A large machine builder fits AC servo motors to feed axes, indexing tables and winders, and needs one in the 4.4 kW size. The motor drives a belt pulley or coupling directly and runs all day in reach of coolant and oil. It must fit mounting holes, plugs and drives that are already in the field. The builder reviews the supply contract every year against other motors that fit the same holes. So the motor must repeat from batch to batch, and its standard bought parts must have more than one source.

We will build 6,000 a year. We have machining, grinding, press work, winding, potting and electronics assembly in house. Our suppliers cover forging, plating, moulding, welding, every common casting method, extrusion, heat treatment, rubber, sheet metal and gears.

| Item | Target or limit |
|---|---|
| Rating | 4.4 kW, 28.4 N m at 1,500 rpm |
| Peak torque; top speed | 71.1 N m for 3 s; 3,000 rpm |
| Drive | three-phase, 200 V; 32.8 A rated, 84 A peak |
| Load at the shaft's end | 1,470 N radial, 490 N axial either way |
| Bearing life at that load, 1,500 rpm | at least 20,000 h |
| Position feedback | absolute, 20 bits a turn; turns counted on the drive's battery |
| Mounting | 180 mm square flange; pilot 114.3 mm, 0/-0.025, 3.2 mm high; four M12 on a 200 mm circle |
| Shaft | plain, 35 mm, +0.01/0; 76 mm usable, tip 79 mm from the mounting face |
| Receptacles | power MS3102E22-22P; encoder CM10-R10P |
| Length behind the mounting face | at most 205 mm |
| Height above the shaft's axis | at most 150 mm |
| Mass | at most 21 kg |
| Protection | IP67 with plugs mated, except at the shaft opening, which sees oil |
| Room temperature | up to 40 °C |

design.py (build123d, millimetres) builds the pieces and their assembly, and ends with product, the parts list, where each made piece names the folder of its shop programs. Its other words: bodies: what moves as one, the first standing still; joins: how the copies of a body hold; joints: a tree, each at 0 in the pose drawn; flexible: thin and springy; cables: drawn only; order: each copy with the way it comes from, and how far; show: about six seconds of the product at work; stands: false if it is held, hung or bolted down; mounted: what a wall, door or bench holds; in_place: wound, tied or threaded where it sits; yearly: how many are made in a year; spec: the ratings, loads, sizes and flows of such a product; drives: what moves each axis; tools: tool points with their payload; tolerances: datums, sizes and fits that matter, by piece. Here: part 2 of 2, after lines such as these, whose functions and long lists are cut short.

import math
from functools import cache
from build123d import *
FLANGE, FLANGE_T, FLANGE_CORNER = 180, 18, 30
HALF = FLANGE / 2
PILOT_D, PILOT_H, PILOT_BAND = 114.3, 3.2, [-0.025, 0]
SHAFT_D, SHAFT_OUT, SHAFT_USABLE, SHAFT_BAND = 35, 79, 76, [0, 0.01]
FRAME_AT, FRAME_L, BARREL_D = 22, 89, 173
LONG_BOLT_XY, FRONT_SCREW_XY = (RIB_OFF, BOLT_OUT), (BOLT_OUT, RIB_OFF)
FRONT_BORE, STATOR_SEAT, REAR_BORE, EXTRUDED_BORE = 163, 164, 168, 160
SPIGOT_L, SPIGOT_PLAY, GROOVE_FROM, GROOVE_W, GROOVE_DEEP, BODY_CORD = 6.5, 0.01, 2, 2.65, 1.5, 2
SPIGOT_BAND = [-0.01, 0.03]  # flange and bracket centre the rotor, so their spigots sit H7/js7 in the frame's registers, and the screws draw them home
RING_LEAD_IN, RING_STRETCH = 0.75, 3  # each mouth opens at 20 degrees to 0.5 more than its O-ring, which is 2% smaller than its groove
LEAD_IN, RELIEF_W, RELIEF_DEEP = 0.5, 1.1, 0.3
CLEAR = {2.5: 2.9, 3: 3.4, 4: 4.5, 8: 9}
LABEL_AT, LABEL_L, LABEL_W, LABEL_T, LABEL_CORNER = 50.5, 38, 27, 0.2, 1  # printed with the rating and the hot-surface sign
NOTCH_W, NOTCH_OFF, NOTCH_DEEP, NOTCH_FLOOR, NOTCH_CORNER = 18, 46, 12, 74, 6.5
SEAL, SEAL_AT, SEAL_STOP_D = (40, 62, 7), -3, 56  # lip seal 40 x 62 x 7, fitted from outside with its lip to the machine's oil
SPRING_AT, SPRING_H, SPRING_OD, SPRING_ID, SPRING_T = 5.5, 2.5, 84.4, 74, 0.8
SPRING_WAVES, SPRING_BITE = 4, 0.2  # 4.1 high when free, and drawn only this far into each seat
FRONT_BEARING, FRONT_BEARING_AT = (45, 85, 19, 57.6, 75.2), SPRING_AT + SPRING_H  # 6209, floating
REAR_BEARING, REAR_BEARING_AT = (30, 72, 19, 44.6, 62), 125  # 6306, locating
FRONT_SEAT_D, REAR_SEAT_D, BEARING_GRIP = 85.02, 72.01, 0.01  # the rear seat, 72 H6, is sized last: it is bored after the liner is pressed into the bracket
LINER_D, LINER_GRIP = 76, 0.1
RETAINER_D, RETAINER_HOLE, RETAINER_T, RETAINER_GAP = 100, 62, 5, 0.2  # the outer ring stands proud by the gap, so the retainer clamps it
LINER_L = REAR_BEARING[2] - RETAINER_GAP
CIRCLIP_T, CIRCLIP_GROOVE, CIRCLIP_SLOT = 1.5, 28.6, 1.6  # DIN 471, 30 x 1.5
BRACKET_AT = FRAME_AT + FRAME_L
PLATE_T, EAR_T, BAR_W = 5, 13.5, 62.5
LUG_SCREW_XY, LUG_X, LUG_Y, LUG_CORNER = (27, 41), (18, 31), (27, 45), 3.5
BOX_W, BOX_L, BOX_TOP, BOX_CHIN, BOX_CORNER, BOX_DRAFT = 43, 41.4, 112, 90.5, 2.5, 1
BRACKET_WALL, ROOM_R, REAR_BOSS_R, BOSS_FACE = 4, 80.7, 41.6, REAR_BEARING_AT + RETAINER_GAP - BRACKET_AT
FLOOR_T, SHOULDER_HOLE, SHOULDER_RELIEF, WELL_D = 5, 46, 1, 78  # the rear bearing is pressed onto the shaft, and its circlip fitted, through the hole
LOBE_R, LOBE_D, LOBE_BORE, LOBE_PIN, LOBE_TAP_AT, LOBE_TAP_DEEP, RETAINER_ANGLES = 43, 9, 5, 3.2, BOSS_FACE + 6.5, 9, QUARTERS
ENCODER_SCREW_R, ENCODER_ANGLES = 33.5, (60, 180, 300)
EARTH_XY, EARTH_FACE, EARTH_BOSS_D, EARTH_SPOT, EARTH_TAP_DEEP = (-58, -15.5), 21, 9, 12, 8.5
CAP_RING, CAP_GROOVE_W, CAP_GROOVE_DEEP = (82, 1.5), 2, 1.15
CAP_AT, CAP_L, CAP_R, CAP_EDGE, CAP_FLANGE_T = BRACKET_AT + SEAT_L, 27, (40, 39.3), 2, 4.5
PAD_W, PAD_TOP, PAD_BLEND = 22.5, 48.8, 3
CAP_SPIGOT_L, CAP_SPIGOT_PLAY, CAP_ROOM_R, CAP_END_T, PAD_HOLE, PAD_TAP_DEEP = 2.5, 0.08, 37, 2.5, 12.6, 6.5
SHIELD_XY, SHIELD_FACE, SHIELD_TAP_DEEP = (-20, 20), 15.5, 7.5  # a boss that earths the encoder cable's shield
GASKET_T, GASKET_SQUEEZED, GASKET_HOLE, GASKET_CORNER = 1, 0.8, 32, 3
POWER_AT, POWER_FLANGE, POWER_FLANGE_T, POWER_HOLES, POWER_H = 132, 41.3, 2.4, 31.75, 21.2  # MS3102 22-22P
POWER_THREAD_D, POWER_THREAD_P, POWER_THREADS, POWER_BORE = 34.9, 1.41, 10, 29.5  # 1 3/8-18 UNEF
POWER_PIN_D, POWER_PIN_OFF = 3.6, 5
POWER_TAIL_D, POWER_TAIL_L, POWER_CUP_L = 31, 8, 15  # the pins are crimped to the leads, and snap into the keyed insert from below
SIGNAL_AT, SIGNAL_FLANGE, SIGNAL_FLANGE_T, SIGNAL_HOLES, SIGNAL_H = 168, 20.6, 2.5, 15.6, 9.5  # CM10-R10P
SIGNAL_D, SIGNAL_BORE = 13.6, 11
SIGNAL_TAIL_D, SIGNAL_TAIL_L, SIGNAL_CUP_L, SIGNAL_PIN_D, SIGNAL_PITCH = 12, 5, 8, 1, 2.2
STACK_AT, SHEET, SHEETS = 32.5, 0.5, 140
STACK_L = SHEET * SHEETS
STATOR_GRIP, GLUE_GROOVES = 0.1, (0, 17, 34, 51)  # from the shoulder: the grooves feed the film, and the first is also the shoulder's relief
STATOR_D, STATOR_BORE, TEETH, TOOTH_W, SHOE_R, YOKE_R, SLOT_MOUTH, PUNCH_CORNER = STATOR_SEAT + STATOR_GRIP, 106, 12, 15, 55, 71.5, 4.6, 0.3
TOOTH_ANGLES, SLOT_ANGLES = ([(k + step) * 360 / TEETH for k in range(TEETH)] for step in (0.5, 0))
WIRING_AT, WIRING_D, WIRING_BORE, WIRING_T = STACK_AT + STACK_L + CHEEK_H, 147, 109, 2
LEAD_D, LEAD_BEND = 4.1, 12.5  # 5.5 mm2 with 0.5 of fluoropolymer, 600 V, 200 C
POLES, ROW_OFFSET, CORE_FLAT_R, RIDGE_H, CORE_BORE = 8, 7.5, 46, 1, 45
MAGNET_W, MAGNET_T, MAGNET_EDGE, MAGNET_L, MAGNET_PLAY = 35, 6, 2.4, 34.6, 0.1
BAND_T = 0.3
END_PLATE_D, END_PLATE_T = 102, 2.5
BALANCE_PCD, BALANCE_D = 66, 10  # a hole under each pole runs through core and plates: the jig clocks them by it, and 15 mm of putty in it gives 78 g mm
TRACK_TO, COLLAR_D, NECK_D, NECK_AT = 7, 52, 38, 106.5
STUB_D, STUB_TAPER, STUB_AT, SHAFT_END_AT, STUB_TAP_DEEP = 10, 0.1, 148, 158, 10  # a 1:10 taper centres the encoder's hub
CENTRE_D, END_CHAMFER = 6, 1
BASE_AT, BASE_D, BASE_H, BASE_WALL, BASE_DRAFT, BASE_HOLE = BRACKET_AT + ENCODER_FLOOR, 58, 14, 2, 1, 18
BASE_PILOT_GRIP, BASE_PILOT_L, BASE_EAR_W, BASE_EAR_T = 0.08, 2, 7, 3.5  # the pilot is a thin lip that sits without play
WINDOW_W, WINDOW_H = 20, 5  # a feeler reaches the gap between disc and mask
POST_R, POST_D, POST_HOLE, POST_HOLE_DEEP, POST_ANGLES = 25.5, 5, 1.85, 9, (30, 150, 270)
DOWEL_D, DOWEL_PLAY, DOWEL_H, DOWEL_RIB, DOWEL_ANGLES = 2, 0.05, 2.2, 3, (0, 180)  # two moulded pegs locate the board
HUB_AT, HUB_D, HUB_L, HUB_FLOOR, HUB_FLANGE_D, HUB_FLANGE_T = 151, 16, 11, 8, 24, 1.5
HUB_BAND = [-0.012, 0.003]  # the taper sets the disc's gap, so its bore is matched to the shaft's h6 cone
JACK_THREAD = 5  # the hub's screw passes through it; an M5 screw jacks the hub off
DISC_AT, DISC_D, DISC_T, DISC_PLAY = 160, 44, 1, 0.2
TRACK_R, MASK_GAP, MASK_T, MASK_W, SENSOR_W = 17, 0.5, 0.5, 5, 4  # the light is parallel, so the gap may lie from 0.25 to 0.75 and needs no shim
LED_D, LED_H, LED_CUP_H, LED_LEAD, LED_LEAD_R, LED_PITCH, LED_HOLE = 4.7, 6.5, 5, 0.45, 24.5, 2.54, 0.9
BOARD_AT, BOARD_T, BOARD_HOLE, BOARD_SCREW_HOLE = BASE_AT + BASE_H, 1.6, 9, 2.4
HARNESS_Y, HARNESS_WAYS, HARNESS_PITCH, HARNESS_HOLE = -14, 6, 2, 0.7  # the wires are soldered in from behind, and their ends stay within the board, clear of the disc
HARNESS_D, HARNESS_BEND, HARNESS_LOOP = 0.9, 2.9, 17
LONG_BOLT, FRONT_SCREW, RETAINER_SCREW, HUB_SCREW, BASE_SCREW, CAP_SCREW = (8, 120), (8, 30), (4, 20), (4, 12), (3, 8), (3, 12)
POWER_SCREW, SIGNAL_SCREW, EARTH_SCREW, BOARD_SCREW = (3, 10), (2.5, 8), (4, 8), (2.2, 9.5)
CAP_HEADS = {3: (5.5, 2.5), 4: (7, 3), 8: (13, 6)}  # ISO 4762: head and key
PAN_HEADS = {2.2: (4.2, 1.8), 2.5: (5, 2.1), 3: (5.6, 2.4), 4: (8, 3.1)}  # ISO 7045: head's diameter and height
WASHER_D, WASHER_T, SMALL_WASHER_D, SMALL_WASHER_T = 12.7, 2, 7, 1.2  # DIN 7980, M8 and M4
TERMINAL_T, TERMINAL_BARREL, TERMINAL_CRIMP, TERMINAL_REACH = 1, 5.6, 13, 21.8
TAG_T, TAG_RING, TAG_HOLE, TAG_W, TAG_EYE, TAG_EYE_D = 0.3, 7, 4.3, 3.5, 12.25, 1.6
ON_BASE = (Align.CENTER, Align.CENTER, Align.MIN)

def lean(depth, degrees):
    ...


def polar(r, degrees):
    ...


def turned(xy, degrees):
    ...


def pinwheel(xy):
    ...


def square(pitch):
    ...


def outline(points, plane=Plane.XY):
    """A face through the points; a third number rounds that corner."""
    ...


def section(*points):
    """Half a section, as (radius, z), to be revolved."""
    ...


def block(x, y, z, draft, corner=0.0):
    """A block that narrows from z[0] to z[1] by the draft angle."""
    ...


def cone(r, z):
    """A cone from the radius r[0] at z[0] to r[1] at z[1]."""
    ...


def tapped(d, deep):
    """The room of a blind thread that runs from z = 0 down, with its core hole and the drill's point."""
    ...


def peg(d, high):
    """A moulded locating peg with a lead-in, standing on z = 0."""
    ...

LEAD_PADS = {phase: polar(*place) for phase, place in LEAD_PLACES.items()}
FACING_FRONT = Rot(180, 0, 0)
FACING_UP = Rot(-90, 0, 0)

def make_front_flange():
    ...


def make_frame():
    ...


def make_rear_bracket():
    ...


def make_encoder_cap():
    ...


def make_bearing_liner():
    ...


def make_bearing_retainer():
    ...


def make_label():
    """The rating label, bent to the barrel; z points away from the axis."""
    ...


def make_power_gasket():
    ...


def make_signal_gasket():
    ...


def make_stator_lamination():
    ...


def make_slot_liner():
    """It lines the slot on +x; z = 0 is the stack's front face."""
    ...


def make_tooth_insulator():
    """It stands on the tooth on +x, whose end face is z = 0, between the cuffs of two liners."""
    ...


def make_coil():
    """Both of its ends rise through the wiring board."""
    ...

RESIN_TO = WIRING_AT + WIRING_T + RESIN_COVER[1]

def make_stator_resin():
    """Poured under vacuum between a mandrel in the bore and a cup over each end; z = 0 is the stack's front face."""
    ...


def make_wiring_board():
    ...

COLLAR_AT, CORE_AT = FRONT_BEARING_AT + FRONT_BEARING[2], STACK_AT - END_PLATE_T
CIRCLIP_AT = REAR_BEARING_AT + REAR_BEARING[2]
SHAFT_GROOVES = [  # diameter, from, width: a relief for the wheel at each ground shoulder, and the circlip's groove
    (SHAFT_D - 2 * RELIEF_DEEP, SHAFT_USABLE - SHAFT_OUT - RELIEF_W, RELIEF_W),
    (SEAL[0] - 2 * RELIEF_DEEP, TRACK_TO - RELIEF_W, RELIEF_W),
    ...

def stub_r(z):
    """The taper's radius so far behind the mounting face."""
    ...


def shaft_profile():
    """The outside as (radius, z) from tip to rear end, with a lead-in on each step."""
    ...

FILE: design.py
def make_shaft():
    """z = 0 lies in the mounting face."""
    with BuildPart() as shaft:
        revolve(section((0, -SHAFT_OUT + lean(CENTRE_D / 2, 60)), (CENTRE_D / 2, -SHAFT_OUT), *shaft_profile(), (CENTRE_D / 2, SHAFT_END_AT), (0, SHAFT_END_AT - lean(CENTRE_D / 2, 60))), Axis.Z)
        for d, start, width in SHAFT_GROOVES:
            revolve(section((d / 2, start), (COLLAR_D, start), (COLLAR_D, start + width), (d / 2, start + width)), Axis.Z, mode=Mode.SUBTRACT)
        with Locations((0, 0, SHAFT_END_AT)):
            add(tapped(4, STUB_TAP_DEEP), mode=Mode.SUBTRACT)
    return shaft.part


def rotor_outline():
    """Eight flats with a ridge between each two; they lie half the rows' offset from the holes, so a sheet turned over serves the second row."""
    half, ridge = MAGNET_W / 2 + MAGNET_PLAY, CORE_FLAT_R + RIDGE_H
    pole = [(ridge, -half), (CORE_FLAT_R, -half), (CORE_FLAT_R, half), (ridge, half)]
    return [(*turned(p, ROW_OFFSET / 2 + k * 360 / POLES), PUNCH_CORNER) for k in range(POLES) for p in pole]


BALANCE_HOLES = [polar(BALANCE_PCD / 2, k * 360 / POLES) for k in range(POLES)]


def make_rotor_lamination():
    with BuildPart() as lamination:
        extrude(outline(rotor_outline()), amount=SHEET)
        Hole(CORE_BORE / 2)
        with Locations(*BALANCE_HOLES):
            Hole(BALANCE_D / 2)
    return lamination.part


def make_end_plate():
    with BuildPart() as plate:
        Cylinder(END_PLATE_D / 2, END_PLATE_T, align=ON_BASE)
        Hole(CORE_BORE / 2)
        with Locations(*BALANCE_HOLES):
            Hole(BALANCE_D / 2)
    return plate.part


def make_magnet():
    """A bread loaf: flat underneath on x = 0, thin at its edges."""
    with BuildPart() as magnet:
        with BuildSketch():
            with BuildLine():
                Polyline((MAGNET_EDGE, MAGNET_W / 2), (0, MAGNET_W / 2), (0, -MAGNET_W / 2), (MAGNET_EDGE, -MAGNET_W / 2))
                ThreePointArc((MAGNET_EDGE, -MAGNET_W / 2), (MAGNET_T, 0), (MAGNET_EDGE, MAGNET_W / 2))
            make_face()
        extrude(amount=MAGNET_L / 2, both=True)
        chamfer(magnet.edges().filter_by(Axis.Z).group_by(Axis.X)[0], PUNCH_CORNER)
    return magnet.part


def make_magnet_band():
    with BuildPart() as band:
        Cylinder(CORE_FLAT_R + MAGNET_T + BAND_T, STACK_L, align=ON_BASE)
        Hole(CORE_FLAT_R + MAGNET_T)
    return band.part


# ---------------------------------------------------------------- encoder


def base_skin():
    """The encoder base's outside, still solid; z = 0 lies on the bracket."""
    pilot = (SHOULDER_HOLE + BASE_PILOT_GRIP) / 2
    with BuildPart() as skin:
        add(cone((BASE_D / 2, BASE_D / 2 - lean(BASE_H, BASE_DRAFT)), (0, BASE_H)))
        with Locations(*[Rot(0, 0, a) for a in ENCODER_ANGLES]):
            add(block((POST_R - BASE_EAR_W, ENCODER_SCREW_R + BASE_EAR_W / 2), (-BASE_EAR_W / 2, BASE_EAR_W / 2), (0, BASE_EAR_T), BASE_DRAFT, BASE_EAR_W / 2 - 1))
        revolve(section((pilot, 0), (pilot - 0.015, 0.3 - BASE_PILOT_L), (pilot - 0.3, -BASE_PILOT_L), (pilot - 1.2, -BASE_PILOT_L), (pilot - 1.3, 0)), Axis.Z)
    return skin.part


def make_encoder_base():
    wall, cup = BASE_D / 2 - BASE_WALL, LED_D / 2 + 0.05
    with BuildPart() as base:
        add(base_skin())
        revolve(section((0, 0), (BASE_HOLE / 2, 0), (BASE_HOLE / 2 + 0.1, BASE_WALL), (wall - lean(BASE_H, BASE_DRAFT), BASE_WALL, 1), (wall, BASE_H), (0, BASE_H)), Axis.Z, mode=Mode.SUBTRACT)
        with Locations(*[Rot(0, 0, a) for a in POST_ANGLES]):
            add(block((POST_R - POST_D / 2, wall + 1.5), (-POST_D / 2, POST_D / 2), (BASE_WALL, BASE_H), BASE_DRAFT, 1))
        with Locations(*[polar(POST_R, a) for a in POST_ANGLES]):
            add(cone((POST_HOLE / 2 + 0.05, POST_HOLE / 2 - 0.05), (BASE_H, BASE_H - POST_HOLE_DEEP)), mode=Mode.SUBTRACT)
        with Locations(*[Rot(0, 0, a) for a in DOWEL_ANGLES]):
            add(block((POST_R - DOWEL_RIB / 2, wall + 1.5), (-DOWEL_RIB / 2, DOWEL_RIB / 2), (BASE_WALL, BASE_H), BASE_DRAFT, 1))
        with Locations(*[(*polar(POST_R, a), BASE_H) for a in DOWEL_ANGLES]):
            add(peg(DOWEL_D, DOWEL_H))
        add(block((-WINDOW_W / 2, WINDOW_W / 2), (DISC_D / 2, BASE_D), (BASE_H, BASE_H - WINDOW_H), 3), mode=Mode.SUBTRACT)
        with Locations((0, TRACK_R, BASE_WALL)):  # the LED's cup, slit for its leads
            add(cone((cup + 1.4, cup + 1.3), (0, LED_CUP_H)))
            add(cone((cup, cup + 0.06), (0, LED_CUP_H)), mode=Mode.SUBTRACT)
            add(block((-LED_PITCH / 2 - 0.5, LED_PITCH / 2 + 0.5), (0, LED_D), (LED_CUP_H, 0), BASE_DRAFT), mode=Mode.SUBTRACT)
        with Locations(*[polar(ENCODER_SCREW_R, a) for a in ENCODER_ANGLES]):
            Hole(CLEAR[3] / 2)
    return base.part


def hub_profile():
    """The outside as (radius, z) from the open end; the disc lies on the flange's rear face."""
    r, face = HUB_D / 2, DISC_AT - HUB_AT
    return [(r - 0.3, 0), (r, 0.3), (r, face - HUB_FLANGE_T), (HUB_FLANGE_D / 2, face - HUB_FLANGE_T), (HUB_FLANGE_D / 2, face), (r, face), (r, HUB_L - 0.3), (r - 0.3, HUB_L)]


def hub_bore():
    """The tapered bore as (radius, z) from the open end; its floor stays clear of the shaft, so the screw draws it tight."""
    return [(stub_r(HUB_AT + 0.3) + 0.3, 0), (stub_r(HUB_AT + 0.3), 0.3), (stub_r(HUB_AT + HUB_FLOOR), HUB_FLOOR)]


def make_encoder_hub():
    with BuildPart() as hub:
        revolve(section(*hub_profile(), (0, HUB_L), (0, HUB_FLOOR), *hub_bore()[::-1]), Axis.Z)
        Hole(JACK_THREAD / 2)
    return hub.part


def make_code_disc():
    with BuildPart() as disc:
        Cylinder(DISC_D / 2, DISC_T, align=ON_BASE)
        Hole((HUB_D + DISC_PLAY) / 2)
    return disc.part


MASK_AT = DISC_AT + DISC_T + MASK_GAP
LED_PADS = [(side * LED_PITCH / 2, LED_LEAD_R) for side in (1, -1)]
HARNESS_PADS = [((way - (HARNESS_WAYS - 1) / 2) * HARNESS_PITCH, HARNESS_Y) for way in range(HARNESS_WAYS)]


def make_encoder_mask():
    with BuildPart() as mask:
        Box(MASK_W, MASK_W, MASK_T, align=ON_BASE)
    return mask.part


def make_photo_sensor():
    with BuildPart() as sensor:
        Box(SENSOR_W, SENSOR_W, BOARD_AT - MASK_AT - MASK_T, align=ON_BASE)
    return sensor.part


def make_encoder_led():
    """A can with a lens; its leads run out past the disc and up into the board."""
    reach, high = LED_LEAD_R - TRACK_R, BASE_H - BASE_WALL + BOARD_T + 1
    with BuildPart() as led:
        revolve(section((0, 0), (LED_D / 2, 0), (LED_D / 2, LED_H, 1.8), (0, LED_H)), Axis.Z)
        with GridLocations(LED_PITCH, 0, 2, 1):
            with Locations((0, reach / 2, LED_LEAD)):
                Box(LED_LEAD, reach, LED_LEAD, align=ON_BASE)
            with Locations((0, reach, LED_LEAD)):
                Box(LED_LEAD, LED_LEAD, high - LED_LEAD, align=ON_BASE)
    return led.part


def make_encoder_board():
    with BuildPart() as board:
        with BuildSketch():
            Circle(BASE_D / 2)
            Circle(BOARD_HOLE / 2, mode=Mode.SUBTRACT)
            with Locations(*[polar(POST_R, a) for a in POST_ANGLES]):
                Circle(BOARD_SCREW_HOLE / 2, mode=Mode.SUBTRACT)
            with Locations(*[polar(POST_R, a) for a in DOWEL_ANGLES]):
                Circle((DOWEL_D + DOWEL_PLAY) / 2, mode=Mode.SUBTRACT)
            with Locations(*LED_PADS):
                Circle(LED_HOLE / 2, mode=Mode.SUBTRACT)
            with Locations(*HARNESS_PADS):
                Circle(HARNESS_HOLE / 2, mode=Mode.SUBTRACT)
        extrude(amount=BOARD_T)
    return board.part


# ---------------------------------------------------------------- receptacles and standard parts


def make_power_shell():
    crest, root, neck = POWER_THREAD_D / 2, POWER_THREAD_D / 2 - 0.6 * POWER_THREAD_P, POWER_FLANGE_T + 2.6
    thread = [p for k in range(POWER_THREADS) for p in ((root, neck + k * POWER_THREAD_P), (crest, neck + (k + 0.5) * POWER_THREAD_P))]
    with BuildPart() as shell:
        with BuildSketch():
            RectangleRounded(POWER_FLANGE, POWER_FLANGE, GASKET_CORNER)
        extrude(amount=POWER_FLANGE_T)
        revolve(section((0, -POWER_TAIL_L), (POWER_TAIL_D / 2, -POWER_TAIL_L), (POWER_TAIL_D / 2, 1), (root, 1), *thread, (root, neck + POWER_THREADS * POWER_THREAD_P),
                        (root - 0.4, POWER_H), (0, POWER_H)), Axis.Z)
        Hole(POWER_BORE / 2)
        with Locations((-POWER_BORE / 2, 0, POWER_FLANGE_T + 3)):  # the key that clocks the plug
            Box(3, 2, POWER_H - POWER_FLANGE_T - 4, align=ON_BASE)
        with Locations(*square(POWER_HOLES)):
            Hole(1.6)
    return shell.part


def make_insert(d, z, pins, pin_d):
    with BuildPart() as insert:
        with BuildSketch(Plane.XY.offset(z[0])):
            Circle(d / 2)
            with Locations(*pins):
                Circle(pin_d / 2, mode=Mode.SUBTRACT)
        extrude(amount=z[1] - z[0])
    return insert.part


def make_pin(d, z, cup):
    """A contact from z[0] to its round tip at z[1], with a cup of that diameter below for its wire."""
    with BuildPart() as pin:
        revolve(section((0, z[0] + 1.5 * d), (cup / 2, z[0] + 1.5 * d), (cup / 2, z[0]), (0.7 * d, z[0]), (0.7 * d, z[0] + 1.8 * d), (d / 2, z[0] + 1.8 * d), (d / 2, z[1], 0.4 * d), (0, z[1])), Axis.Z)
    return pin.part


POWER_PINS = dict(zip("BADC", square(2 * POWER_PIN_OFF)))  # insert 22-22: A to D run clockwise from the key, seen from the plug
SIGNAL_PINS = [((k - (n - 1) / 2) * SIGNAL_PITCH, row * SIGNAL_PITCH) for row, n in ((0, 4), (-1, 3), (1, 3)) for k in range(n)]


def make_power_insert():
    return make_insert(POWER_BORE, (-POWER_TAIL_L, POWER_FLANGE_T + 3), POWER_PINS.values(), POWER_PIN_D)


def make_power_pin():
    return make_pin(POWER_PIN_D, (-POWER_CUP_L, POWER_H - 1.5), 4)


def make_signal_shell():
    with BuildPart() as shell:
        with BuildSketch():
            RectangleRounded(SIGNAL_FLANGE, SIGNAL_FLANGE, 2)
        extrude(amount=SIGNAL_FLANGE_T)
        r = SIGNAL_D / 2
        revolve(section((0, -SIGNAL_TAIL_L), (SIGNAL_TAIL_D / 2, -SIGNAL_TAIL_L), (SIGNAL_TAIL_D / 2, 1), (r, 1), (r, SIGNAL_H - 0.5), (r - 0.5, SIGNAL_H), (0, SIGNAL_H)), Axis.Z)
        with PolarLocations(r, 3, start_angle=90):  # the plug locks behind these lugs
            with Locations((0, 0, SIGNAL_H - 4)):
                Box(1.6, 3, 2.5, align=ON_BASE)
        Hole(SIGNAL_BORE / 2)
        with Locations(*square(SIGNAL_HOLES)):
            Hole(1.35)
    return shell.part


def make_signal_insert():
    return make_insert(SIGNAL_BORE, (-SIGNAL_TAIL_L, SIGNAL_FLANGE_T), SIGNAL_PINS, SIGNAL_PIN_D)


def make_signal_pin():
    return make_pin(SIGNAL_PIN_D, (-SIGNAL_CUP_L, SIGNAL_H - 2), 1)


def ball_track(bore, outside, width, play=0.0):
    """The room that a bearing's balls sweep."""
    with BuildPart() as track:
        with Locations((0, 0, width / 2)):
            Torus((bore + outside) / 4, 0.15 * (outside - bore) + play)
    return track.part


def make_inner_ring(bore, outside, width, land, recess):
    with BuildPart() as ring:
        revolve(section((bore / 2, 0, 1), (land / 2, 0), (land / 2, width), (bore / 2, width, 1)), Axis.Z)
        add(ball_track(bore, outside, width, 0.03), mode=Mode.SUBTRACT)
    return ring.part


def make_outer_ring(bore, outside, width, land, recess):
    # The balls, the cage and both seals are drawn as one with this ring
    r, seal = land / 2 + 0.3, recess / 2
    with BuildPart() as ring:
        revolve(section((r, 0.3), (seal, 0.3), (seal, 0), (outside / 2, 0, 1), (outside / 2, width, 1), (seal, width), (seal, width - 0.3), (r, width - 0.3)), Axis.Z)
        add(ball_track(bore, outside, width))
    return ring.part


def make_wave_spring():
    wave = (SPRING_H - SPRING_T) / 2 + SPRING_BITE
    rims = [Edge.make_spline([(*polar(d / 2, a), wave + polar(wave, SPRING_WAVES * a)[0]) for a in range(0, 360, 9)], periodic=True) for d in (SPRING_ID, SPRING_OD)]
    with BuildPart() as spring:
        extrude(Face.make_surface_from_curves(*rims), amount=SPRING_T, dir=(0, 0, 1))
    return spring.part


def make_shaft_seal():
    r, room, w = SEAL[0] / 2, (SEAL[1] - SEAL[0]) / 2, SEAL[2]
    ring = [(0.93, 0), (1, 0.1), (1, 0.9), (0.93, 1), (0.76, 1), (0.72, 0.95), (0.72, 0.28)]
    lip = [(0.3, 0.28), (0.25, 0.42), (0.3, 0.56), (0.3, 0.76), (0.36, 0.8), (0.36, 0.88), (0.3, 0.95), (0.23, 0.95), (0, 0.72), (0.205, 0.28), (0.22, 0)]
    with BuildPart() as seal:
        revolve(section(*[(r + a * room, b * w) for a, b in ring], *[(r + a * w, b * w) for a, b in lip]), Axis.Z)
        with Locations((0, 0, 0.66 * w)):  # garter spring
            Torus(r + 0.34 * w, 0.07 * w)
    return seal.part


def make_o_ring(bore, cord):
    with BuildPart() as ring:
        Torus((bore + cord) / 2, cord / 2)
    return ring.part


def make_circlip():
    inner, lug, back, gap, wide, hole = CIRCLIP_GROOVE / 2, 5, 3.5, 4.2, 4, 2
    across = (gap + wide) / 2
    with BuildPart() as ring:
        with BuildSketch():
            with Locations((0, 0.2 * back)):
                Circle(inner + 0.8 * back)
            with Locations((-across, -0.6 * inner), (across, -0.6 * inner)):
                Rectangle(wide, inner + lug, align=(Align.CENTER, Align.MAX))
            Circle(inner + lug, mode=Mode.INTERSECT)
            Circle(inner, mode=Mode.SUBTRACT)
            Rectangle(gap, inner + 2 * lug, align=(Align.CENTER, Align.MAX), mode=Mode.SUBTRACT)
            with Locations(*[(x, -math.sqrt((inner + lug - hole) ** 2 - across**2)) for x in (-across, across)]):
                Circle(hole / 2, mode=Mode.SUBTRACT)
        extrude(amount=CIRCLIP_T)
    return ring.part


def make_spring_washer(screw, d, t):
    with BuildPart() as washer:
        Cylinder(d / 2, t, align=ON_BASE)
        Hole((screw + 0.1) / 2)
        with Locations(Location((d / 2, 0, t / 2), (30, 0, 0))):  # the slanting split
            Box(d / 2, 0.35, 4 * t, mode=Mode.SUBTRACT)
    return washer.part


def make_earth_terminal():
    with BuildPart() as terminal:
        with BuildSketch():
            Circle(4.75)
            with Locations((4, 0)):
                Rectangle(8.1, 0.85 * TERMINAL_BARREL)
            Circle(2.15, mode=Mode.SUBTRACT)
        extrude(amount=TERMINAL_T)
        with BuildSketch(Plane.YZ.offset(7.5)):
            with Locations((0, TERMINAL_BARREL / 2)):
                Circle(TERMINAL_BARREL / 2)
                Circle(TERMINAL_BARREL / 2 - TERMINAL_T, mode=Mode.SUBTRACT)
        extrude(amount=6.2)
    return terminal.part


def make_terminal_sleeve():
    with BuildPart() as sleeve:
        with BuildSketch(Plane.YZ.offset(TERMINAL_REACH)):
            with Locations((0, TERMINAL_BARREL / 2)):
                Circle(3.35)
                Circle(TERMINAL_BARREL / 2 + 0.03, mode=Mode.SUBTRACT)
        extrude(amount=-13.5)
    return sleeve.part


def make_shield_tag():
    with BuildPart() as tag:
        with BuildSketch():
            Circle(TAG_RING / 2)
            SlotCenterPoint((TAG_EYE / 2, 0), (TAG_EYE, 0), TAG_W)
            Circle(TAG_HOLE / 2, mode=Mode.SUBTRACT)
            with Locations((TAG_EYE, 0)):
                Circle(TAG_EYE_D / 2, mode=Mode.SUBTRACT)
        extrude(amount=TAG_T)
    return tag.part


@cache
def make_cap_screw(d, length):
    (head, key), tip = CAP_HEADS[d], 0.08 * d
    with BuildPart() as screw:
        revolve(section((0, -length), (d / 2 - tip, -length), (d / 2, tip - length), (d / 2, 0), (head / 2, 0), (head / 2, 0.9 * d), (head / 2 - 0.09 * d, d), (0, d)), Axis.Z)
        with BuildSketch(Plane.XY.offset(d)):
            RegularPolygon(key / 2, 6, major_radius=False)
        extrude(amount=-0.55 * d, mode=Mode.SUBTRACT)
    return screw.part


@cache
def make_pan_screw(d, length, point=0.12):
    (head, high), tip = PAN_HEADS[d], point * d
    with BuildPart() as screw:
        revolve(section((0, -length), (d / 2 - min(tip, 0.4 * d), -length), (d / 2, tip - length), (d / 2, 0), (head / 2, 0), (head / 2, high, 0.55 * high), (0, high)), Axis.Z)
        with BuildSketch(Plane.XY.offset(high)):  # cross recess
            Rectangle(0.5 * head, 0.12 * head)
            Rectangle(0.12 * head, 0.5 * head)
        extrude(amount=-0.6 * high, mode=Mode.SUBTRACT)
    return screw.part


# ---------------------------------------------------------------- assembly

MOTOR = Plane((0, 0, HALF), x_dir=(0, -1, 0), z_dir=(-1, 0, 0))


def at(behind, xy=(0, 0), turn=0):
    """A place so far behind the mounting face."""
    return MOTOR.location * Rot(0, 0, turn) * Pos(*xy, behind)


POWER_SEAT, SIGNAL_SEAT = BOX_TOP + GASKET_SQUEEZED, PAD_TOP
ON_BOX, ON_PAD = at(POWER_AT, (0, POWER_SEAT)) * FACING_UP, at(SIGNAL_AT, (0, SIGNAL_SEAT)) * FACING_UP
UNDER_FLANGE = Pos(0, 0, -(GASKET_T + GASKET_SQUEEZED) / 2)
ON_EARTH_BOSS = at(BRACKET_AT + EARTH_FACE, EARTH_XY) * Rot(0, 0, 90) * FACING_FRONT
ON_SHIELD_BOSS = at(CAP_AT + SHIELD_FACE, SHIELD_XY) * FACING_FRONT
RETAINER_AT = REAR_BEARING_AT - RETAINER_T
RING_OFF = GROOVE_FROM + GROOVE_W / 2
FRONT_RING, REAR_RING = ((bore - 2 * GROOVE_DEEP, BODY_CORD) for bore in (FRONT_BORE, REAR_BORE))
MAGNET_PLACES = [(STACK_AT + STACK_L * (0.25 + row / 2), ROW_OFFSET * (0.5 - row) + k * 360 / POLES) for row in (0, 1) for k in range(POLES)]

if __name__ == "__main__":
    stator_sheet, rotor_sheet, insulator, coil, magnet = make_stator_lamination(), make_rotor_lamination(), make_tooth_insulator(), make_coil(), make_magnet()
    end_plate, slot_liner, power_pin, signal_pin = make_end_plate(), make_slot_liner(), make_power_pin(), make_signal_pin()
    washer, small_washer = make_spring_washer(8, WASHER_D, WASHER_T), make_spring_washer(4, SMALL_WASHER_D, SMALL_WASHER_T)
    assembly = Compound(children=[
        at(0) * make_front_flange(),  # Front flange-1
        at(FRAME_AT) * make_frame(),  # Frame-1
        at(BRACKET_AT) * make_rear_bracket(),  # Rear bracket-1
        at(CAP_AT) * make_encoder_cap(),  # Encoder cap-1
        at(LABEL_AT + LABEL_L / 2, (0, BARREL_D / 2)) * FACING_UP * make_label(),  # Label-1
        *[at(NOTCH_DEEP, xy) * FACING_FRONT * washer for xy in pinwheel(FRONT_SCREW_XY)],  # Spring washer
        *[at(BRACKET_AT + EAR_T, xy) * washer for xy in pinwheel(LONG_BOLT_XY)],  # Spring washer
        *[at(NOTCH_DEEP - WASHER_T, xy) * FACING_FRONT * make_cap_screw(*FRONT_SCREW) for xy in pinwheel(FRONT_SCREW_XY)],  # Front screw
        *[at(BRACKET_AT + EAR_T + WASHER_T, xy) * make_cap_screw(*LONG_BOLT) for xy in pinwheel(LONG_BOLT_XY)],  # Long bolt
        *[at(CAP_AT + CAP_FLANGE_T, xy) * make_cap_screw(*CAP_SCREW) for xy in pinwheel(LUG_SCREW_XY)],  # Cap screw
        at(FRAME_AT + RING_OFF) * make_o_ring(*FRONT_RING),  # Front O-ring-1
        at(BRACKET_AT - RING_OFF) * make_o_ring(*REAR_RING),  # Rear O-ring-1
        at(CAP_AT - CAP_GROOVE_DEEP / 2) * make_o_ring(*CAP_RING),  # Cap O-ring-1
        at(SEAL_AT + SEAL[2]) * FACING_FRONT * make_shaft_seal(),  # Shaft seal-1
        at(SPRING_AT - SPRING_BITE) * make_wave_spring(),  # Wave spring-1
        at(FRONT_BEARING_AT) * make_outer_ring(*FRONT_BEARING),  # Front bearing outer ring-1
        at(FRONT_BEARING_AT) * make_inner_ring(*FRONT_BEARING),  # Front bearing inner ring-1
        at(REAR_BEARING_AT) * make_outer_ring(*REAR_BEARING),  # Rear bearing outer ring-1
        at(REAR_BEARING_AT) * make_inner_ring(*REAR_BEARING),  # Rear bearing inner ring-1
        at(REAR_BEARING_AT + RETAINER_GAP) * make_bearing_liner(),  # Bearing liner-1
        at(RETAINER_AT) * make_bearing_retainer(),  # Bearing retainer-1
        *[at(RETAINER_AT, polar(LOBE_R, a)) * FACING_FRONT * small_washer for a in RETAINER_ANGLES],  # Small spring washer
        *[at(RETAINER_AT - SMALL_WASHER_T, polar(LOBE_R, a)) * FACING_FRONT * make_cap_screw(*RETAINER_SCREW) for a in RETAINER_ANGLES],  # Retainer screw
        *[at(STACK_AT + k * SHEET) * stator_sheet for k in range(SHEETS)],  # Stator lamination
        *[at(STACK_AT, turn=a) * slot_liner for a in SLOT_ANGLES],  # Slot liner
        *[at(STACK_AT, turn=a) * FACING_FRONT * insulator for a in TOOTH_ANGLES],  # Tooth insulator
        *[at(STACK_AT + STACK_L, turn=a) * insulator for a in TOOTH_ANGLES],  # Tooth insulator
        *[at(STACK_AT + STACK_L / 2, turn=a) * coil for a in TOOTH_ANGLES],  # Coil
        at(WIRING_AT) * make_wiring_board(),  # Wiring board-1
        at(STACK_AT) * make_stator_resin(),  # Stator resin-1
        at(0) * make_shaft(),  # Shaft-1
        *[at(behind) * end_plate for behind in (CORE_AT, STACK_AT + STACK_L)],  # End plate
        *[at(STACK_AT + k * SHEET) * rotor_sheet for k in range(SHEETS // 2)],  # Rotor lamination
        *[at(STACK_AT + (k + 1) * SHEET) * FACING_FRONT * rotor_sheet for k in range(SHEETS // 2, SHEETS)],  # Rotor lamination
        *[at(behind, (CORE_FLAT_R, 0), a) * magnet for behind, a in MAGNET_PLACES],  # Magnet
        at(STACK_AT) * make_magnet_band(),  # Magnet band-1
        at(CIRCLIP_AT) * make_circlip(),  # Circlip-1
        ON_EARTH_BOSS * make_earth_terminal(),  # Earth terminal-1
        ON_EARTH_BOSS * make_terminal_sleeve(),  # Earth terminal sleeve-1
        ON_EARTH_BOSS * Pos(0, 0, TERMINAL_T) * small_washer,  # Small spring washer-5
        ON_EARTH_BOSS * Pos(0, 0, TERMINAL_T + SMALL_WASHER_T) * make_pan_screw(*EARTH_SCREW),  # Earth screw-1
        ON_BOX * UNDER_FLANGE * make_power_gasket(),  # Power gasket-1
        ON_BOX * make_power_shell(),  # Power receptacle shell-1
        ON_BOX * make_power_insert(),  # Power receptacle insert-1
        *[ON_BOX * Pos(*xy) * power_pin for xy in POWER_PINS.values()],  # Power receptacle pin
        *[ON_BOX * Pos(*xy, POWER_FLANGE_T) * make_pan_screw(*POWER_SCREW) for xy in square(POWER_HOLES)],  # Power receptacle screw
        ON_PAD * UNDER_FLANGE * make_signal_gasket(),  # Signal gasket-1
        ON_PAD * make_signal_shell(),  # Signal receptacle shell-1
        ON_PAD * make_signal_insert(),  # Signal receptacle insert-1
        *[ON_PAD * Pos(*xy) * signal_pin for xy in SIGNAL_PINS],  # Signal receptacle pin
        *[ON_PAD * Pos(*xy, SIGNAL_FLANGE_T) * make_pan_screw(*SIGNAL_SCREW) for xy in square(SIGNAL_HOLES)],  # Signal receptacle screw
        ON_SHIELD_BOSS * make_shield_tag(),  # Shield tag-1
        ON_SHIELD_BOSS * Pos(0, 0, TAG_T) * small_washer,  # Small spring washer-6
        ON_SHIELD_BOSS * Pos(0, 0, TAG_T + SMALL_WASHER_T) * make_pan_screw(*EARTH_SCREW),  # Earth screw-2
        at(BASE_AT) * make_encoder_base(),  # Encoder base-1

        *[at(BASE_AT + BASE_EAR_T, polar(ENCODER_SCREW_R, a)) * make_cap_screw(*BASE_SCREW) for a in ENCODER_ANGLES],  # Encoder screw
        at(BASE_AT + BASE_WALL, (0, TRACK_R)) * make_encoder_led(),  # Encoder LED-1
        at(HUB_AT) * make_encoder_hub(),  # Encoder hub-1
        at(DISC_AT) * make_code_disc(),  # Code disc-1
        at(HUB_AT + HUB_L) * make_cap_screw(*HUB_SCREW),  # Hub screw-1
        at(MASK_AT, (0, TRACK_R)) * make_encoder_mask(),  # Encoder mask-1
        at(MASK_AT + MASK_T, (0, TRACK_R)) * make_photo_sensor(),  # Photo sensor-1
        at(BOARD_AT) * make_encoder_board(),  # Encoder board-1
        *[at(BOARD_AT + BOARD_T, polar(POST_R, a)) * make_pan_screw(*BOARD_SCREW, point=0.8) for a in POST_ANGLES],  # Board screw
    ])


def copies(piece, count, first=1):
    return [f"{piece}-{k}" for k in range(first, first + count)]


def made(folder, material, finish):
    return {"folder": folder, "material": material, "finish": finish}


def bought(name, material, finish, grams):
    return {"bought": name, "material": material, "finish": finish, "grams": grams}


def screw(standard, size, finish="zinc steel"):
    return {"bought": f"{standard} M{size[0]:g}x{size[1]:g}", "finish": finish}


def o_ring(size):
    return {"bought": f"ORING {size[0]:g}x{size[1]:g}", "material": "rubber NBR", "finish": "black rubber"}


def stretched_ring(size):
    """An O-ring that is drawn as it lies on its groove's floor."""
    bore, cord = size
    return bought(f"O-ring, NBR 70, cord {cord:g}, sold with a bore of {bore - RING_STRETCH:g}", "rubber NBR", "black rubber", 2)


def faces_groove(sheet):
    return any(z <= sheet * SHEET <= z + RELIEF_W - SHEET for z in GLUE_GROOVES)


def put(names, way, travel):
    return {"put": names, "from": way, "travel": travel}


def via(x, y, behind, way):
    """A point of a cable and its direction, both across, up and rearward."""
    return ["stator", [-behind, -x, HALF + y], [-way[2], -way[0], way[1]]]


FRONT, REAR, ABOVE = [1, 0, 0], [-1, 0, 0], [0, 0, 1]
DOWNWARD = (0, -1, 0)
STATOR_SHEETS, ROTOR_SHEETS, MAGNETS = copies("Stator lamination", SHEETS), copies("Rotor lamination", SHEETS), copies("Magnet", 2 * POLES)
COILS, FRONT_INSULATORS, REAR_INSULATORS = copies("Coil", TEETH), copies("Tooth insulator", TEETH), copies("Tooth insulator", TEETH, TEETH + 1)
SLOT_LINERS = copies("Slot liner", TEETH)
POWER_RECEPTACLE = ["Power receptacle shell-1", "Power receptacle insert-1", *copies("Power receptacle pin", len(POWER_PINS))]
SIGNAL_RECEPTACLE = ["Signal receptacle shell-1", "Signal receptacle insert-1", *copies("Signal receptacle pin", len(SIGNAL_PINS))]
POWER_UNIT = "box receptacle MS3102E22-22P with snap-in crimp contacts, 4 pins, 500 V, 46 A"
SIGNAL_UNIT = "encoder receptacle CM10-R10P, 10 pins, 200 V, 3 A"
FRONT_BEARING_UNIT = "deep-groove ball bearing 6209-2RS C3, 45 x 85 x 19, 35.1 kN"
REAR_BEARING_UNIT = "deep-groove ball bearing 6306-2RS C3, 30 x 72 x 19, 29.6 kN"
TERMINAL_UNIT = "crimp ring terminal M4, yellow, 4-6 mm2"
THREAD_LOCKED = [("Hub screw", 1, "Shaft-1"), ("Encoder screw", 3, "Rear bracket-1"), ("Cap screw", 4, "Rear bracket-1"), ("Power receptacle screw", 4, "Rear bracket-1"),
                 ("Signal receptacle screw", 4, "Encoder cap-1")]
PAINT = "#1c1f24 paint"
CUPS = POWER_SEAT - POWER_CUP_L
SPIGOT_LAND = (GROOVE_FROM + GROOVE_W + SPIGOT_L - LEAD_IN) / 2  # from the joint face to the middle of the land that centres


def laid(corners, bend):
    """The points of a cable that runs from the first corner to the last, bent to that radius at the others."""
    corners = [Vector(c) for c in corners]
    legs = [(b - a).normalized() for a, b in zip(corners, corners[1:])]
    points = [(corners[0], legs[0])]
    for corner, come, go in zip(corners[1:], legs, legs[1:]):
        normal, turn = Axis((0, 0, 0), come.cross(go)), come.get_angle(go)
        spoke = come.rotate(normal, -90) * bend
        centre = corner - come * lean(bend, turn / 2) - spoke
        points += [(centre + spoke.rotate(normal, turn * k / 3), come.rotate(normal, turn * k / 3)) for k in range(4)]
    return [via(*point, tuple(way)) for point, way in (*points, (corners[-1], legs[-1]))]


FRONT_LEVEL = RESIN_TO + LEAD_BEND
REAR_LEVEL = FRONT_LEVEL + LEAD_D / 2  # the leads to the rear pins pass behind those to the front pins


def power_lead(corners, pin, colour):
    """Along the corners, across to the middle and up into the box: the bow lets the receptacle lift by 15, so that the pin can be pushed home or released."""
    across, along = POWER_PINS[pin]
    row, y = POWER_AT - along, corners[-1][1]
    return {"d": LEAD_D, "finish": f"{colour} plastic", "through": laid([*corners, (across, y, corners[-1][2]), (across, CUPS - LEAD_BEND, row), (across, CUPS, row)], LEAD_BEND)}


def phase_lead(phase, pin, level, colour):
    return power_lead([(*LEAD_PADS[phase], z) for z in (WIRING_AT + WIRING_T, level)], pin, colour)


def earth_lead(pin):
    (x, y), (out, top) = EARTH_XY, LEAD_PADS["W"]
    barrel = BRACKET_AT + EARTH_FACE - TERMINAL_BARREL / 2
    return power_lead([(x, y + TERMINAL_CRIMP, barrel), (x, top - 2 * LEAD_BEND, barrel), (-out, top, REAR_LEVEL)], pin, "green")


def shield_wire():
    """From the receptacle's shield pin to the tag in the cap."""
    (across, along), (x, y) = SIGNAL_PINS[0], SHIELD_XY
    row = SIGNAL_AT - along
    corners = [(across, SIGNAL_SEAT - SIGNAL_CUP_L, row), (across, CAP_ROOM_R - 4, row), (x + TAG_EYE, y, CAP_AT + SHIELD_FACE - TAG_T - HARNESS_D / 2)]
    return {"d": HARNESS_D, "finish": "green plastic", "through": laid(corners, HARNESS_BEND)}


def signal_wire(way, colour):
    """From a pin of the receptacle past its hole in the encoder board and back into it, so that the cap can lie beside the board while the wire is soldered."""
    across, along = sorted(SIGNAL_PINS[1:HARNESS_WAYS + 1])[way]
    (x, joint), far = HARNESS_PADS[way], CAP_AT + CAP_L - CAP_END_T - HARNESS_D - 0.2
    low, back = joint - HARNESS_LOOP, far - 2 * HARNESS_BEND - 0.2
    from_pin = [via(across, y, SIGNAL_AT - along, DOWNWARD) for y in (SIGNAL_SEAT - SIGNAL_CUP_L, CAP_ROOM_R - 4)]
    return {"d": HARNESS_D, "finish": f"{colour} plastic", "through": [*from_pin, *laid([(x, 5, far), (x, low, far), (x, low, back), (x, joint, back), (x, joint, BOARD_AT + BOARD_T)], HARNESS_BEND)]}


product = {
    "name": "AC servo motor, 4.4 kW",
    "yearly": 6000,
    "pieces": {
        "Front flange": made("front_flange", "cast iron", PAINT),
        "Frame": made("frame", "aluminium 6063-T6", PAINT),
        "Rear bracket": made("rear_bracket", "aluminium A380", PAINT),
        "Encoder cap": made("encoder_cap", "aluminium A380", PAINT),
        "Label": made("label", "PET", "white plastic"),
        "Bearing liner": made("bearing_liner", "structural steel S355", "bright steel"),
        "Bearing retainer": made("bearing_retainer", "mild steel S235", "zinc steel"),
        "Stator lamination": made("stator_lamination", "electrical steel M400-50A", "grey steel"),
        "Slot liner": made("slot_liner", "PET", "#e6dcc0 plastic"),
        "Tooth insulator": made("tooth_insulator", "PPS-GF40", "black plastic"),
        "Wiring board": made("wiring_board", "FR4", "green plastic"),
        "Shaft": made("shaft", "steel C45", "bright steel"),
        "End plate": made("end_plate", "stainless steel 304", "stainless steel"),
        "Rotor lamination": made("rotor_lamination", "electrical steel M400-50A", "grey steel"),
        "Power gasket": made("power_gasket", "rubber NBR", "black rubber"),
        "Signal gasket": made("signal_gasket", "rubber NBR", "black rubber"),
        "Encoder base": made("encoder_base", "PPS-GF40", "black plastic"),
        "Encoder hub": made("encoder_hub", "stainless steel 303", "stainless steel"),
        "Encoder board": made("encoder_board", "FR4", "green plastic"),
        # Only wire, resin and roving are bought: the maker winds coils and band and pours the resin in place, and each is drawn as one solid
        "Coil": bought("enamelled copper winding wire 1.2 mm, class H, 14.2 m, wound on the tooth as a coil of 68 turns", "copper", "copper", 143),
        "Stator resin": bought("filled epoxy potting resin, class H, 180 C, 1 W/mK, poured under vacuum and cured", "epoxy resin", "#3a3632 plastic", 400),
        "Magnet": bought("sintered NdFeB magnet N45UH, bread loaf 35 x 34.6 x 6, nickel-plated", "NdFeB", "nickel", 44),
        "Magnet band": bought("aramid roving with epoxy, wound on as a band", "aramid cord", "#c9a227 plastic", 10),
        "Front bearing outer ring": bought(FRONT_BEARING_UNIT, "bearing steel 100Cr6", "bright steel", 290),
        "Front bearing inner ring": bought(FRONT_BEARING_UNIT, "bearing steel 100Cr6", "bright steel", 125),
        "Rear bearing outer ring": bought(REAR_BEARING_UNIT, "bearing steel 100Cr6", "bright steel", 250),
        "Rear bearing inner ring": bought(REAR_BEARING_UNIT, "bearing steel 100Cr6", "bright steel", 100),
        "Wave spring": bought("wave spring washer for bearing 6209, 84.4 x 74 x 0.8, four waves, 4.1 high free, 210 N at 2.5", "spring steel", "bright steel", 8.1) | {"flexible": True},
        "Circlip": bought("shaft circlip DIN 471 30 x 1.5, groove 28.6 x 1.6", "spring steel", "blackened spring steel", 3.3) | {"flexible": True},
        "Shaft seal": bought("rotary shaft seal 40 x 62 x 7, type A, fkm", "rubber FKM", "black rubber", 27),
        "Front O-ring": stretched_ring(FRONT_RING),
        "Rear O-ring": stretched_ring(REAR_RING),
        "Cap O-ring": o_ring(CAP_RING),
        "Power receptacle shell": bought(POWER_UNIT, "aluminium", "#4a4f50 paint", 32),
        "Power receptacle insert": bought(POWER_UNIT, "plastic", "black plastic", 12),
        "Power receptacle pin": bought(POWER_UNIT, "copper", "silver", 3),
        "Signal receptacle shell": bought(SIGNAL_UNIT, "zinc", "#4a4f50 paint", 10),
        "Signal receptacle insert": bought(SIGNAL_UNIT, "plastic", "black plastic", 1),
        "Signal receptacle pin": bought(SIGNAL_UNIT, "copper", "gold", 0.1),
        "Earth terminal": bought(TERMINAL_UNIT, "copper, tinned", "tin", 1.5),
        "Earth terminal sleeve": bought(TERMINAL_UNIT, "nylon", "yellow plastic", 0.2),
        "Shield tag": bought("solder tag M4, straight", "brass, tinned", "tinned", 0.15),
        "Code disc": bought("chromed glass code disc 44 x 16 x 1, nonius tracks of 512, 511 and 496 lines", "glass", "clear", 3.3),
        "Encoder mask": bought("chromed glass reticle 5 x 5 x 0.5", "glass", "clear", 0.03),
        "Photo sensor": bought("photodiode array with amplifiers, three sine and cosine pairs, DFN-8, 3.3 V, 125 C", "plastic", "black plastic", 0.05),
        "Encoder LED": bought("infrared LED 850 nm with collimating lens, 20 mA, 125 C, leads formed", "plastic", "clear", 0.3),
        "Spring washer": bought("spring lock washer M8, DIN 7980, square section, 8.1 x 12.7 x 2", "zinc steel", "zinc steel", 1),
        "Small spring washer": bought("spring lock washer M4, DIN 7980, square section, 4.1 x 7 x 1.2", "zinc steel", "zinc steel", 0.2),
        "Front screw": screw("ISO4762", FRONT_SCREW),
        "Long bolt": screw("ISO4762", LONG_BOLT),
        "Cap screw": screw("ISO4762", CAP_SCREW),
        "Retainer screw": screw("ISO4762", RETAINER_SCREW),
        "Encoder screw": screw("ISO4762", BASE_SCREW),
        "Hub screw": screw("ISO4762", HUB_SCREW),
        "Earth screw": screw("ISO7045", EARTH_SCREW),
        "Power receptacle screw": screw("ISO7045", POWER_SCREW),
        "Signal receptacle screw": screw("ISO7045", SIGNAL_SCREW),
        "Board screw": {"bought": f"TAPPING {BOARD_SCREW[0]}x{BOARD_SCREW[1]}"},
    },
    "bodies": {
        "stator": ["Front flange-1"],
        "rotor": ["Shaft-1", *copies("End plate", 2), *ROTOR_SHEETS, *MAGNETS, "Magnet band-1", "Front bearing inner ring-1", "Rear bearing inner ring-1", "Circlip-1",
                  "Encoder hub-1", "Code disc-1", "Hub screw-1"],
    },
    "joins": [
        *[[a, b, "glue"] for sheets in (STATOR_SHEETS, ROTOR_SHEETS) for a, b in zip(sheets, sheets[1:])],  # the sheets' varnish bonds them
        # The stator is shrunk in and bonded all over; the sheets that face a groove have the bond alone, and the last two lie in the lead-in.
        *[[sheet, "Frame-1", "glue" if faces_groove(k) else "press"] for k, sheet in enumerate(STATOR_SHEETS[:-2])],
        *[[sheet, "Shaft-1", "press"] for sheet in ROTOR_SHEETS],  # shrunk on over retaining compound
        ["End plate-1", ROTOR_SHEETS[0], "glue"],
        ["End plate-2", ROTOR_SHEETS[-1], "glue"],
        *[[coil, insulator, "tie"] for row in (FRONT_INSULATORS, REAR_INSULATORS) for coil, insulator in zip(COILS, row)],  # wound round them
        *[[coil, "Wiring board-1", "solder"] for coil in COILS],
        *[["Stator resin-1", wetted, "glue"] for wetted in (STATOR_SHEETS[0], STATOR_SHEETS[-1], *SLOT_LINERS, *COILS, "Wiring board-1")],
        *[[magnet, ROTOR_SHEETS[SHEETS // 4 + k // POLES * SHEETS // 2], "glue"] for k, magnet in enumerate(MAGNETS)],  # the bond takes in all the sheets under it
        *[["Magnet band-1", magnet, "glue"] for magnet in MAGNETS],
        *[[piece, "Shaft-1", "press"] for piece in (*copies("End plate", 2), "Front bearing inner ring-1", "Rear bearing inner ring-1")],
        ["Circlip-1", "Shaft-1", "snap"],
        ["Shaft seal-1", "Front flange-1", "press"],
        ["Bearing liner-1", "Rear bracket-1", "press"],
        ["Encoder base-1", "Rear bracket-1", "press"],
        ["Label-1", "Frame-1", "glue"],
        ["Code disc-1", "Encoder hub-1", "glue"],
        *[[copy, into, "glue"] for piece, count, into in THREAD_LOCKED for copy in copies(piece, count)],  # thread locker
        ["Encoder LED-1", "Encoder base-1", "glue"],
        ["Encoder LED-1", "Encoder board-1", "solder"],
        ["Encoder mask-1", "Photo sensor-1", "glue"],
        ["Photo sensor-1", "Encoder board-1", "solder"],
    ],
    "joints": [{"name": "shaft", "type": "hinge", "on": "stator", "moves": "rotor", "at": [0, 0, HALF], "axis": [1, 0, 0]}],
    # With the magnets at 100 C the motor gives 31 N m at 32.8 A and 73 N m at 84 A. The rated torque holds to 1500 rpm; the speed is the top one, 3000 rpm.
    "drives": [{"joint": "shaft", "by": ["Coil-1", "Magnet-1"], "rated": 28.4, "peak": 71.1, "speed": 18000, "brake": False}],
    "tools": [{"on": "Shaft-1", "at": [SHAFT_OUT, 0, HALF], "payload_kg": 150}],
    # Power: three-phase 200 V from the outside drive, 32.8 A rated and 84 A for 3 s; crimped pins A, B, C -> 5.5 mm2 leads -> wiring board -> four coils a phase -> star.
    # Earth: pin D -> 5.5 mm2 lead -> ring terminal on its own screw in the rear bracket.
    # Encoder: 5 V, 0.15 A from the drive and 3.6 V from its battery; signal receptacle -> six soldered wires -> encoder board, which feeds the LED and reads the sensor.
    # Shield: its pin of the signal receptacle -> a short wire -> tag on its own screw in the cap. It does not touch the encoder's 0 V.
    # There is no brake or fan. Fuses, overload trip, stop button and contactor belong to the drive and its cabinet.
    "cables": [
        phase_lead("U", pin="A", level=FRONT_LEVEL, colour="red"),
        phase_lead("V", pin="B", level=FRONT_LEVEL, colour="white"),
        phase_lead("W", pin="C", level=REAR_LEVEL, colour="blue"),
        earth_lead(pin="D"),
        *[signal_wire(way, colour) for way, colour in enumerate(("red", "black", "blue", "white", "orange", "brown"))],
        shield_wire(),
    ],
    "order": [
        {"put": ["Frame-1"]},
        {"group": "wound stator", "steps": [
            {"put": STATOR_SHEETS[:1]},
            *[put([sheet], REAR, 5) for sheet in STATOR_SHEETS[1:]],
            put(SLOT_LINERS, REAR, 80),
            put(FRONT_INSULATORS, FRONT, 10),
            put(REAR_INSULATORS, REAR, 10),
            {"put": COILS, "in_place": "wound"},
            put(["Wiring board-1"], REAR, 10),  # its three leads are soldered in and trimmed beforehand
            {"put": ["Stator resin-1"], "in_place": "poured"},
        ]},
        put(["@wound stator"], REAR, 100),  # both are hot, the seat is spread with epoxy, and they stay in the oven until it has set; the frame's ends are then cut to size
        {"group": "front end", "steps": [{"put": ["Front flange-1"]}, put(["Front O-ring-1"], REAR, 10)]},
        put(["@front end"], FRONT, 20),
        put(copies("Spring washer", 4), FRONT, 15),
        put(copies("Front screw", 4), FRONT, 45),
        put(["Wave spring-1"], REAR, 120),
        {"group": "rotor core", "steps": [{"put": ROTOR_SHEETS[:1]}, *[put([sheet], REAR, 5) for sheet in ROTOR_SHEETS[1:]]]},
        {"group": "rear end", "steps": [
            {"put": ["Rear bracket-1"]},
            put(["Bearing liner-1"], FRONT, 45),  # its bore is then cut to size, true to the bracket's spigot
            put(["Rear bearing inner ring-1", "Rear bearing outer ring-1"], FRONT, 45),
            put(["Bearing retainer-1"], FRONT, 25),
            put(copies("Small spring washer", 4), FRONT, 20),
            put(copies("Retainer screw", 4), FRONT, 35),
            put(["Rear O-ring-1"], FRONT, 10),
            put(["Earth terminal-1", "Earth terminal sleeve-1"], FRONT, 35),
            put(["Small spring washer-5"], FRONT, 35),
            put(["Earth screw-1"], FRONT, 40),
        ]},
        {"group": "rotor", "steps": [
            {"put": ["Shaft-1"]},
            put(["End plate-1"], REAR, 130),
            put(["@rotor core"], REAR, 130),  # the core is hot, and its seat is wetted with retaining compound
            *[put([magnet], [0, -polar(1, a)[0], polar(1, a)[1]], 10) for magnet, (_, a) in zip(MAGNETS, MAGNET_PLACES)],
            put(["End plate-2"], REAR, 60),
            {"put": ["Magnet band-1"], "in_place": "wound"},
            put(["Front bearing inner ring-1", "Front bearing outer ring-1"], FRONT, 110),
            put(["@rear end"], REAR, 60),  # the shaft stands on its output end on the press's anvil, and a sleeve bears on the inner ring
            put(["Circlip-1"], REAR, 20),
        ]},
        put(["@rotor"], REAR, 200),  # a jig keeps the magnets off the bore; the front bearing slides into its seat, while the leads are drawn out through the box
        put(copies("Spring washer", 4, 5), REAR, 40),
        put(copies("Long bolt", 4), REAR, 150),
        put(["Shaft seal-1"], FRONT, 90),
        put(["Power gasket-1"], ABOVE, 10),
        put(POWER_RECEPTACLE, ABOVE, 25),
        put(copies("Power receptacle screw", 4), ABOVE, 30),
        put(["Encoder base-1"], REAR, 20),
        put(copies("Encoder screw", 3), REAR, 25),
        put(["Encoder LED-1"], REAR, 20),
        {"group": "code wheel", "steps": [{"put": ["Encoder hub-1"]}, put(["Code disc-1"], REAR, 5)]},
        put(["@code wheel"], REAR, 20),
        put(["Hub screw-1"], REAR, 20),  # the shaft is held by its output end
        {"group": "reader", "steps": [{"put": ["Encoder board-1"]}, put(["Photo sensor-1"], FRONT, 5), put(["Encoder mask-1"], FRONT, 5)]},
        put(["@reader"], REAR, 15),
        put(copies("Board screw", 3), REAR, 15),
        put(["Cap O-ring-1"], REAR, 20),
        {"group": "cap", "steps": [
            {"put": ["Encoder cap-1"]},
            put(["Signal gasket-1"], ABOVE, 10),
            put(SIGNAL_RECEPTACLE, ABOVE, 15),
            put(copies("Signal receptacle screw", 4), ABOVE, 20),
            put(["Shield tag-1"], FRONT, 25),
            put(["Small spring washer-6"], FRONT, 25),
            put(["Earth screw-2"], FRONT, 30),
        ]},
        put(["@cap"], REAR, 30),  # its six wires are soldered into the encoder board first and held by a dab of epoxy, with the cap lying beside it
        put(copies("Cap screw", 4), REAR, 40),
        put(["Label-1"], ABOVE, 10),
    ],
    "show": [{"move": {"shaft": 90}, "seconds": 0.8}, {"move": {"shaft": 270}, "seconds": 0.9}, {"move": {"shaft": -90}, "seconds": 1.3}, {"move": {"shaft": 1800}, "seconds": 3, "steady": True}],
    "tolerances": {
        "Front flange": {"features": [{"at": [PILOT_D / 2, 0, -PILOT_H / 2], "size": PILOT_BAND}, {"at": [(FRONT_BORE - SPIGOT_PLAY) / 2, 0, FRAME_AT + SPIGOT_LAND], "size": SPIGOT_BAND}]},
        "Frame": {"features": [{"at": [FRONT_BORE / 2, 0, SPIGOT_LAND], "size": "H7"}, {"at": [REAR_BORE / 2, 0, FRAME_L - SPIGOT_LAND], "size": "H7"}]},
        "Shaft": {"features": [{"at": [SHAFT_D / 2, 0, -SHAFT_OUT / 2], "size": SHAFT_BAND},
                               *[{"at": [(bore + BEARING_GRIP) / 2, 0, start + width / 2], "size": "js6"}
                                 for (bore, _, width, *_), start in ((FRONT_BEARING, FRONT_BEARING_AT), (REAR_BEARING, REAR_BEARING_AT))]]},
        "Encoder hub": {"features": [{"at": [stub_r(HUB_AT + HUB_FLOOR / 2), 0, HUB_FLOOR / 2], "size": HUB_BAND}]},
        "Rear bracket": {"features": [{"at": [LINER_D / 2, 0, BOSS_FACE + LINER_L / 2], "size": "H6"}, {"at": [(REAR_BORE - SPIGOT_PLAY) / 2, 0, -SPIGOT_LAND], "size": SPIGOT_BAND}]},
        "Bearing liner": {"features": [{"at": [(LINER_D + LINER_GRIP) / 2, 0, LINER_L / 2], "size": "js7"}, {"at": [REAR_SEAT_D / 2, 0, LINER_L / 2], "size": "JS6"}]},
    },
    "stands": False,
    "mounted": ["Front flange-1"],
    "spec": {
        "size": [SHAFT_OUT + CAP_AT + CAP_L, FLANGE, HALF + POWER_SEAT + POWER_H],
        "grams": 19000,
        "volts": 200,
        "watts": 4400,  # at the shaft
        "ip": 67,  # with both plugs mated, and apart from the shaft's opening
        "mates": [["Front flange-1", "PCD 200"]],
        "loads": [{"on": "Shaft-1", "newtons": 1470, "way": [0, 0, -1], "at": [SHAFT_OUT, 0, HALF]}, {"on": "Shaft-1", "newtons": 490, "way": REAR, "at": [SHAFT_OUT, 0, HALF]}, {"joint": "shaft", "newton_metres": 71.1}],
    },
}
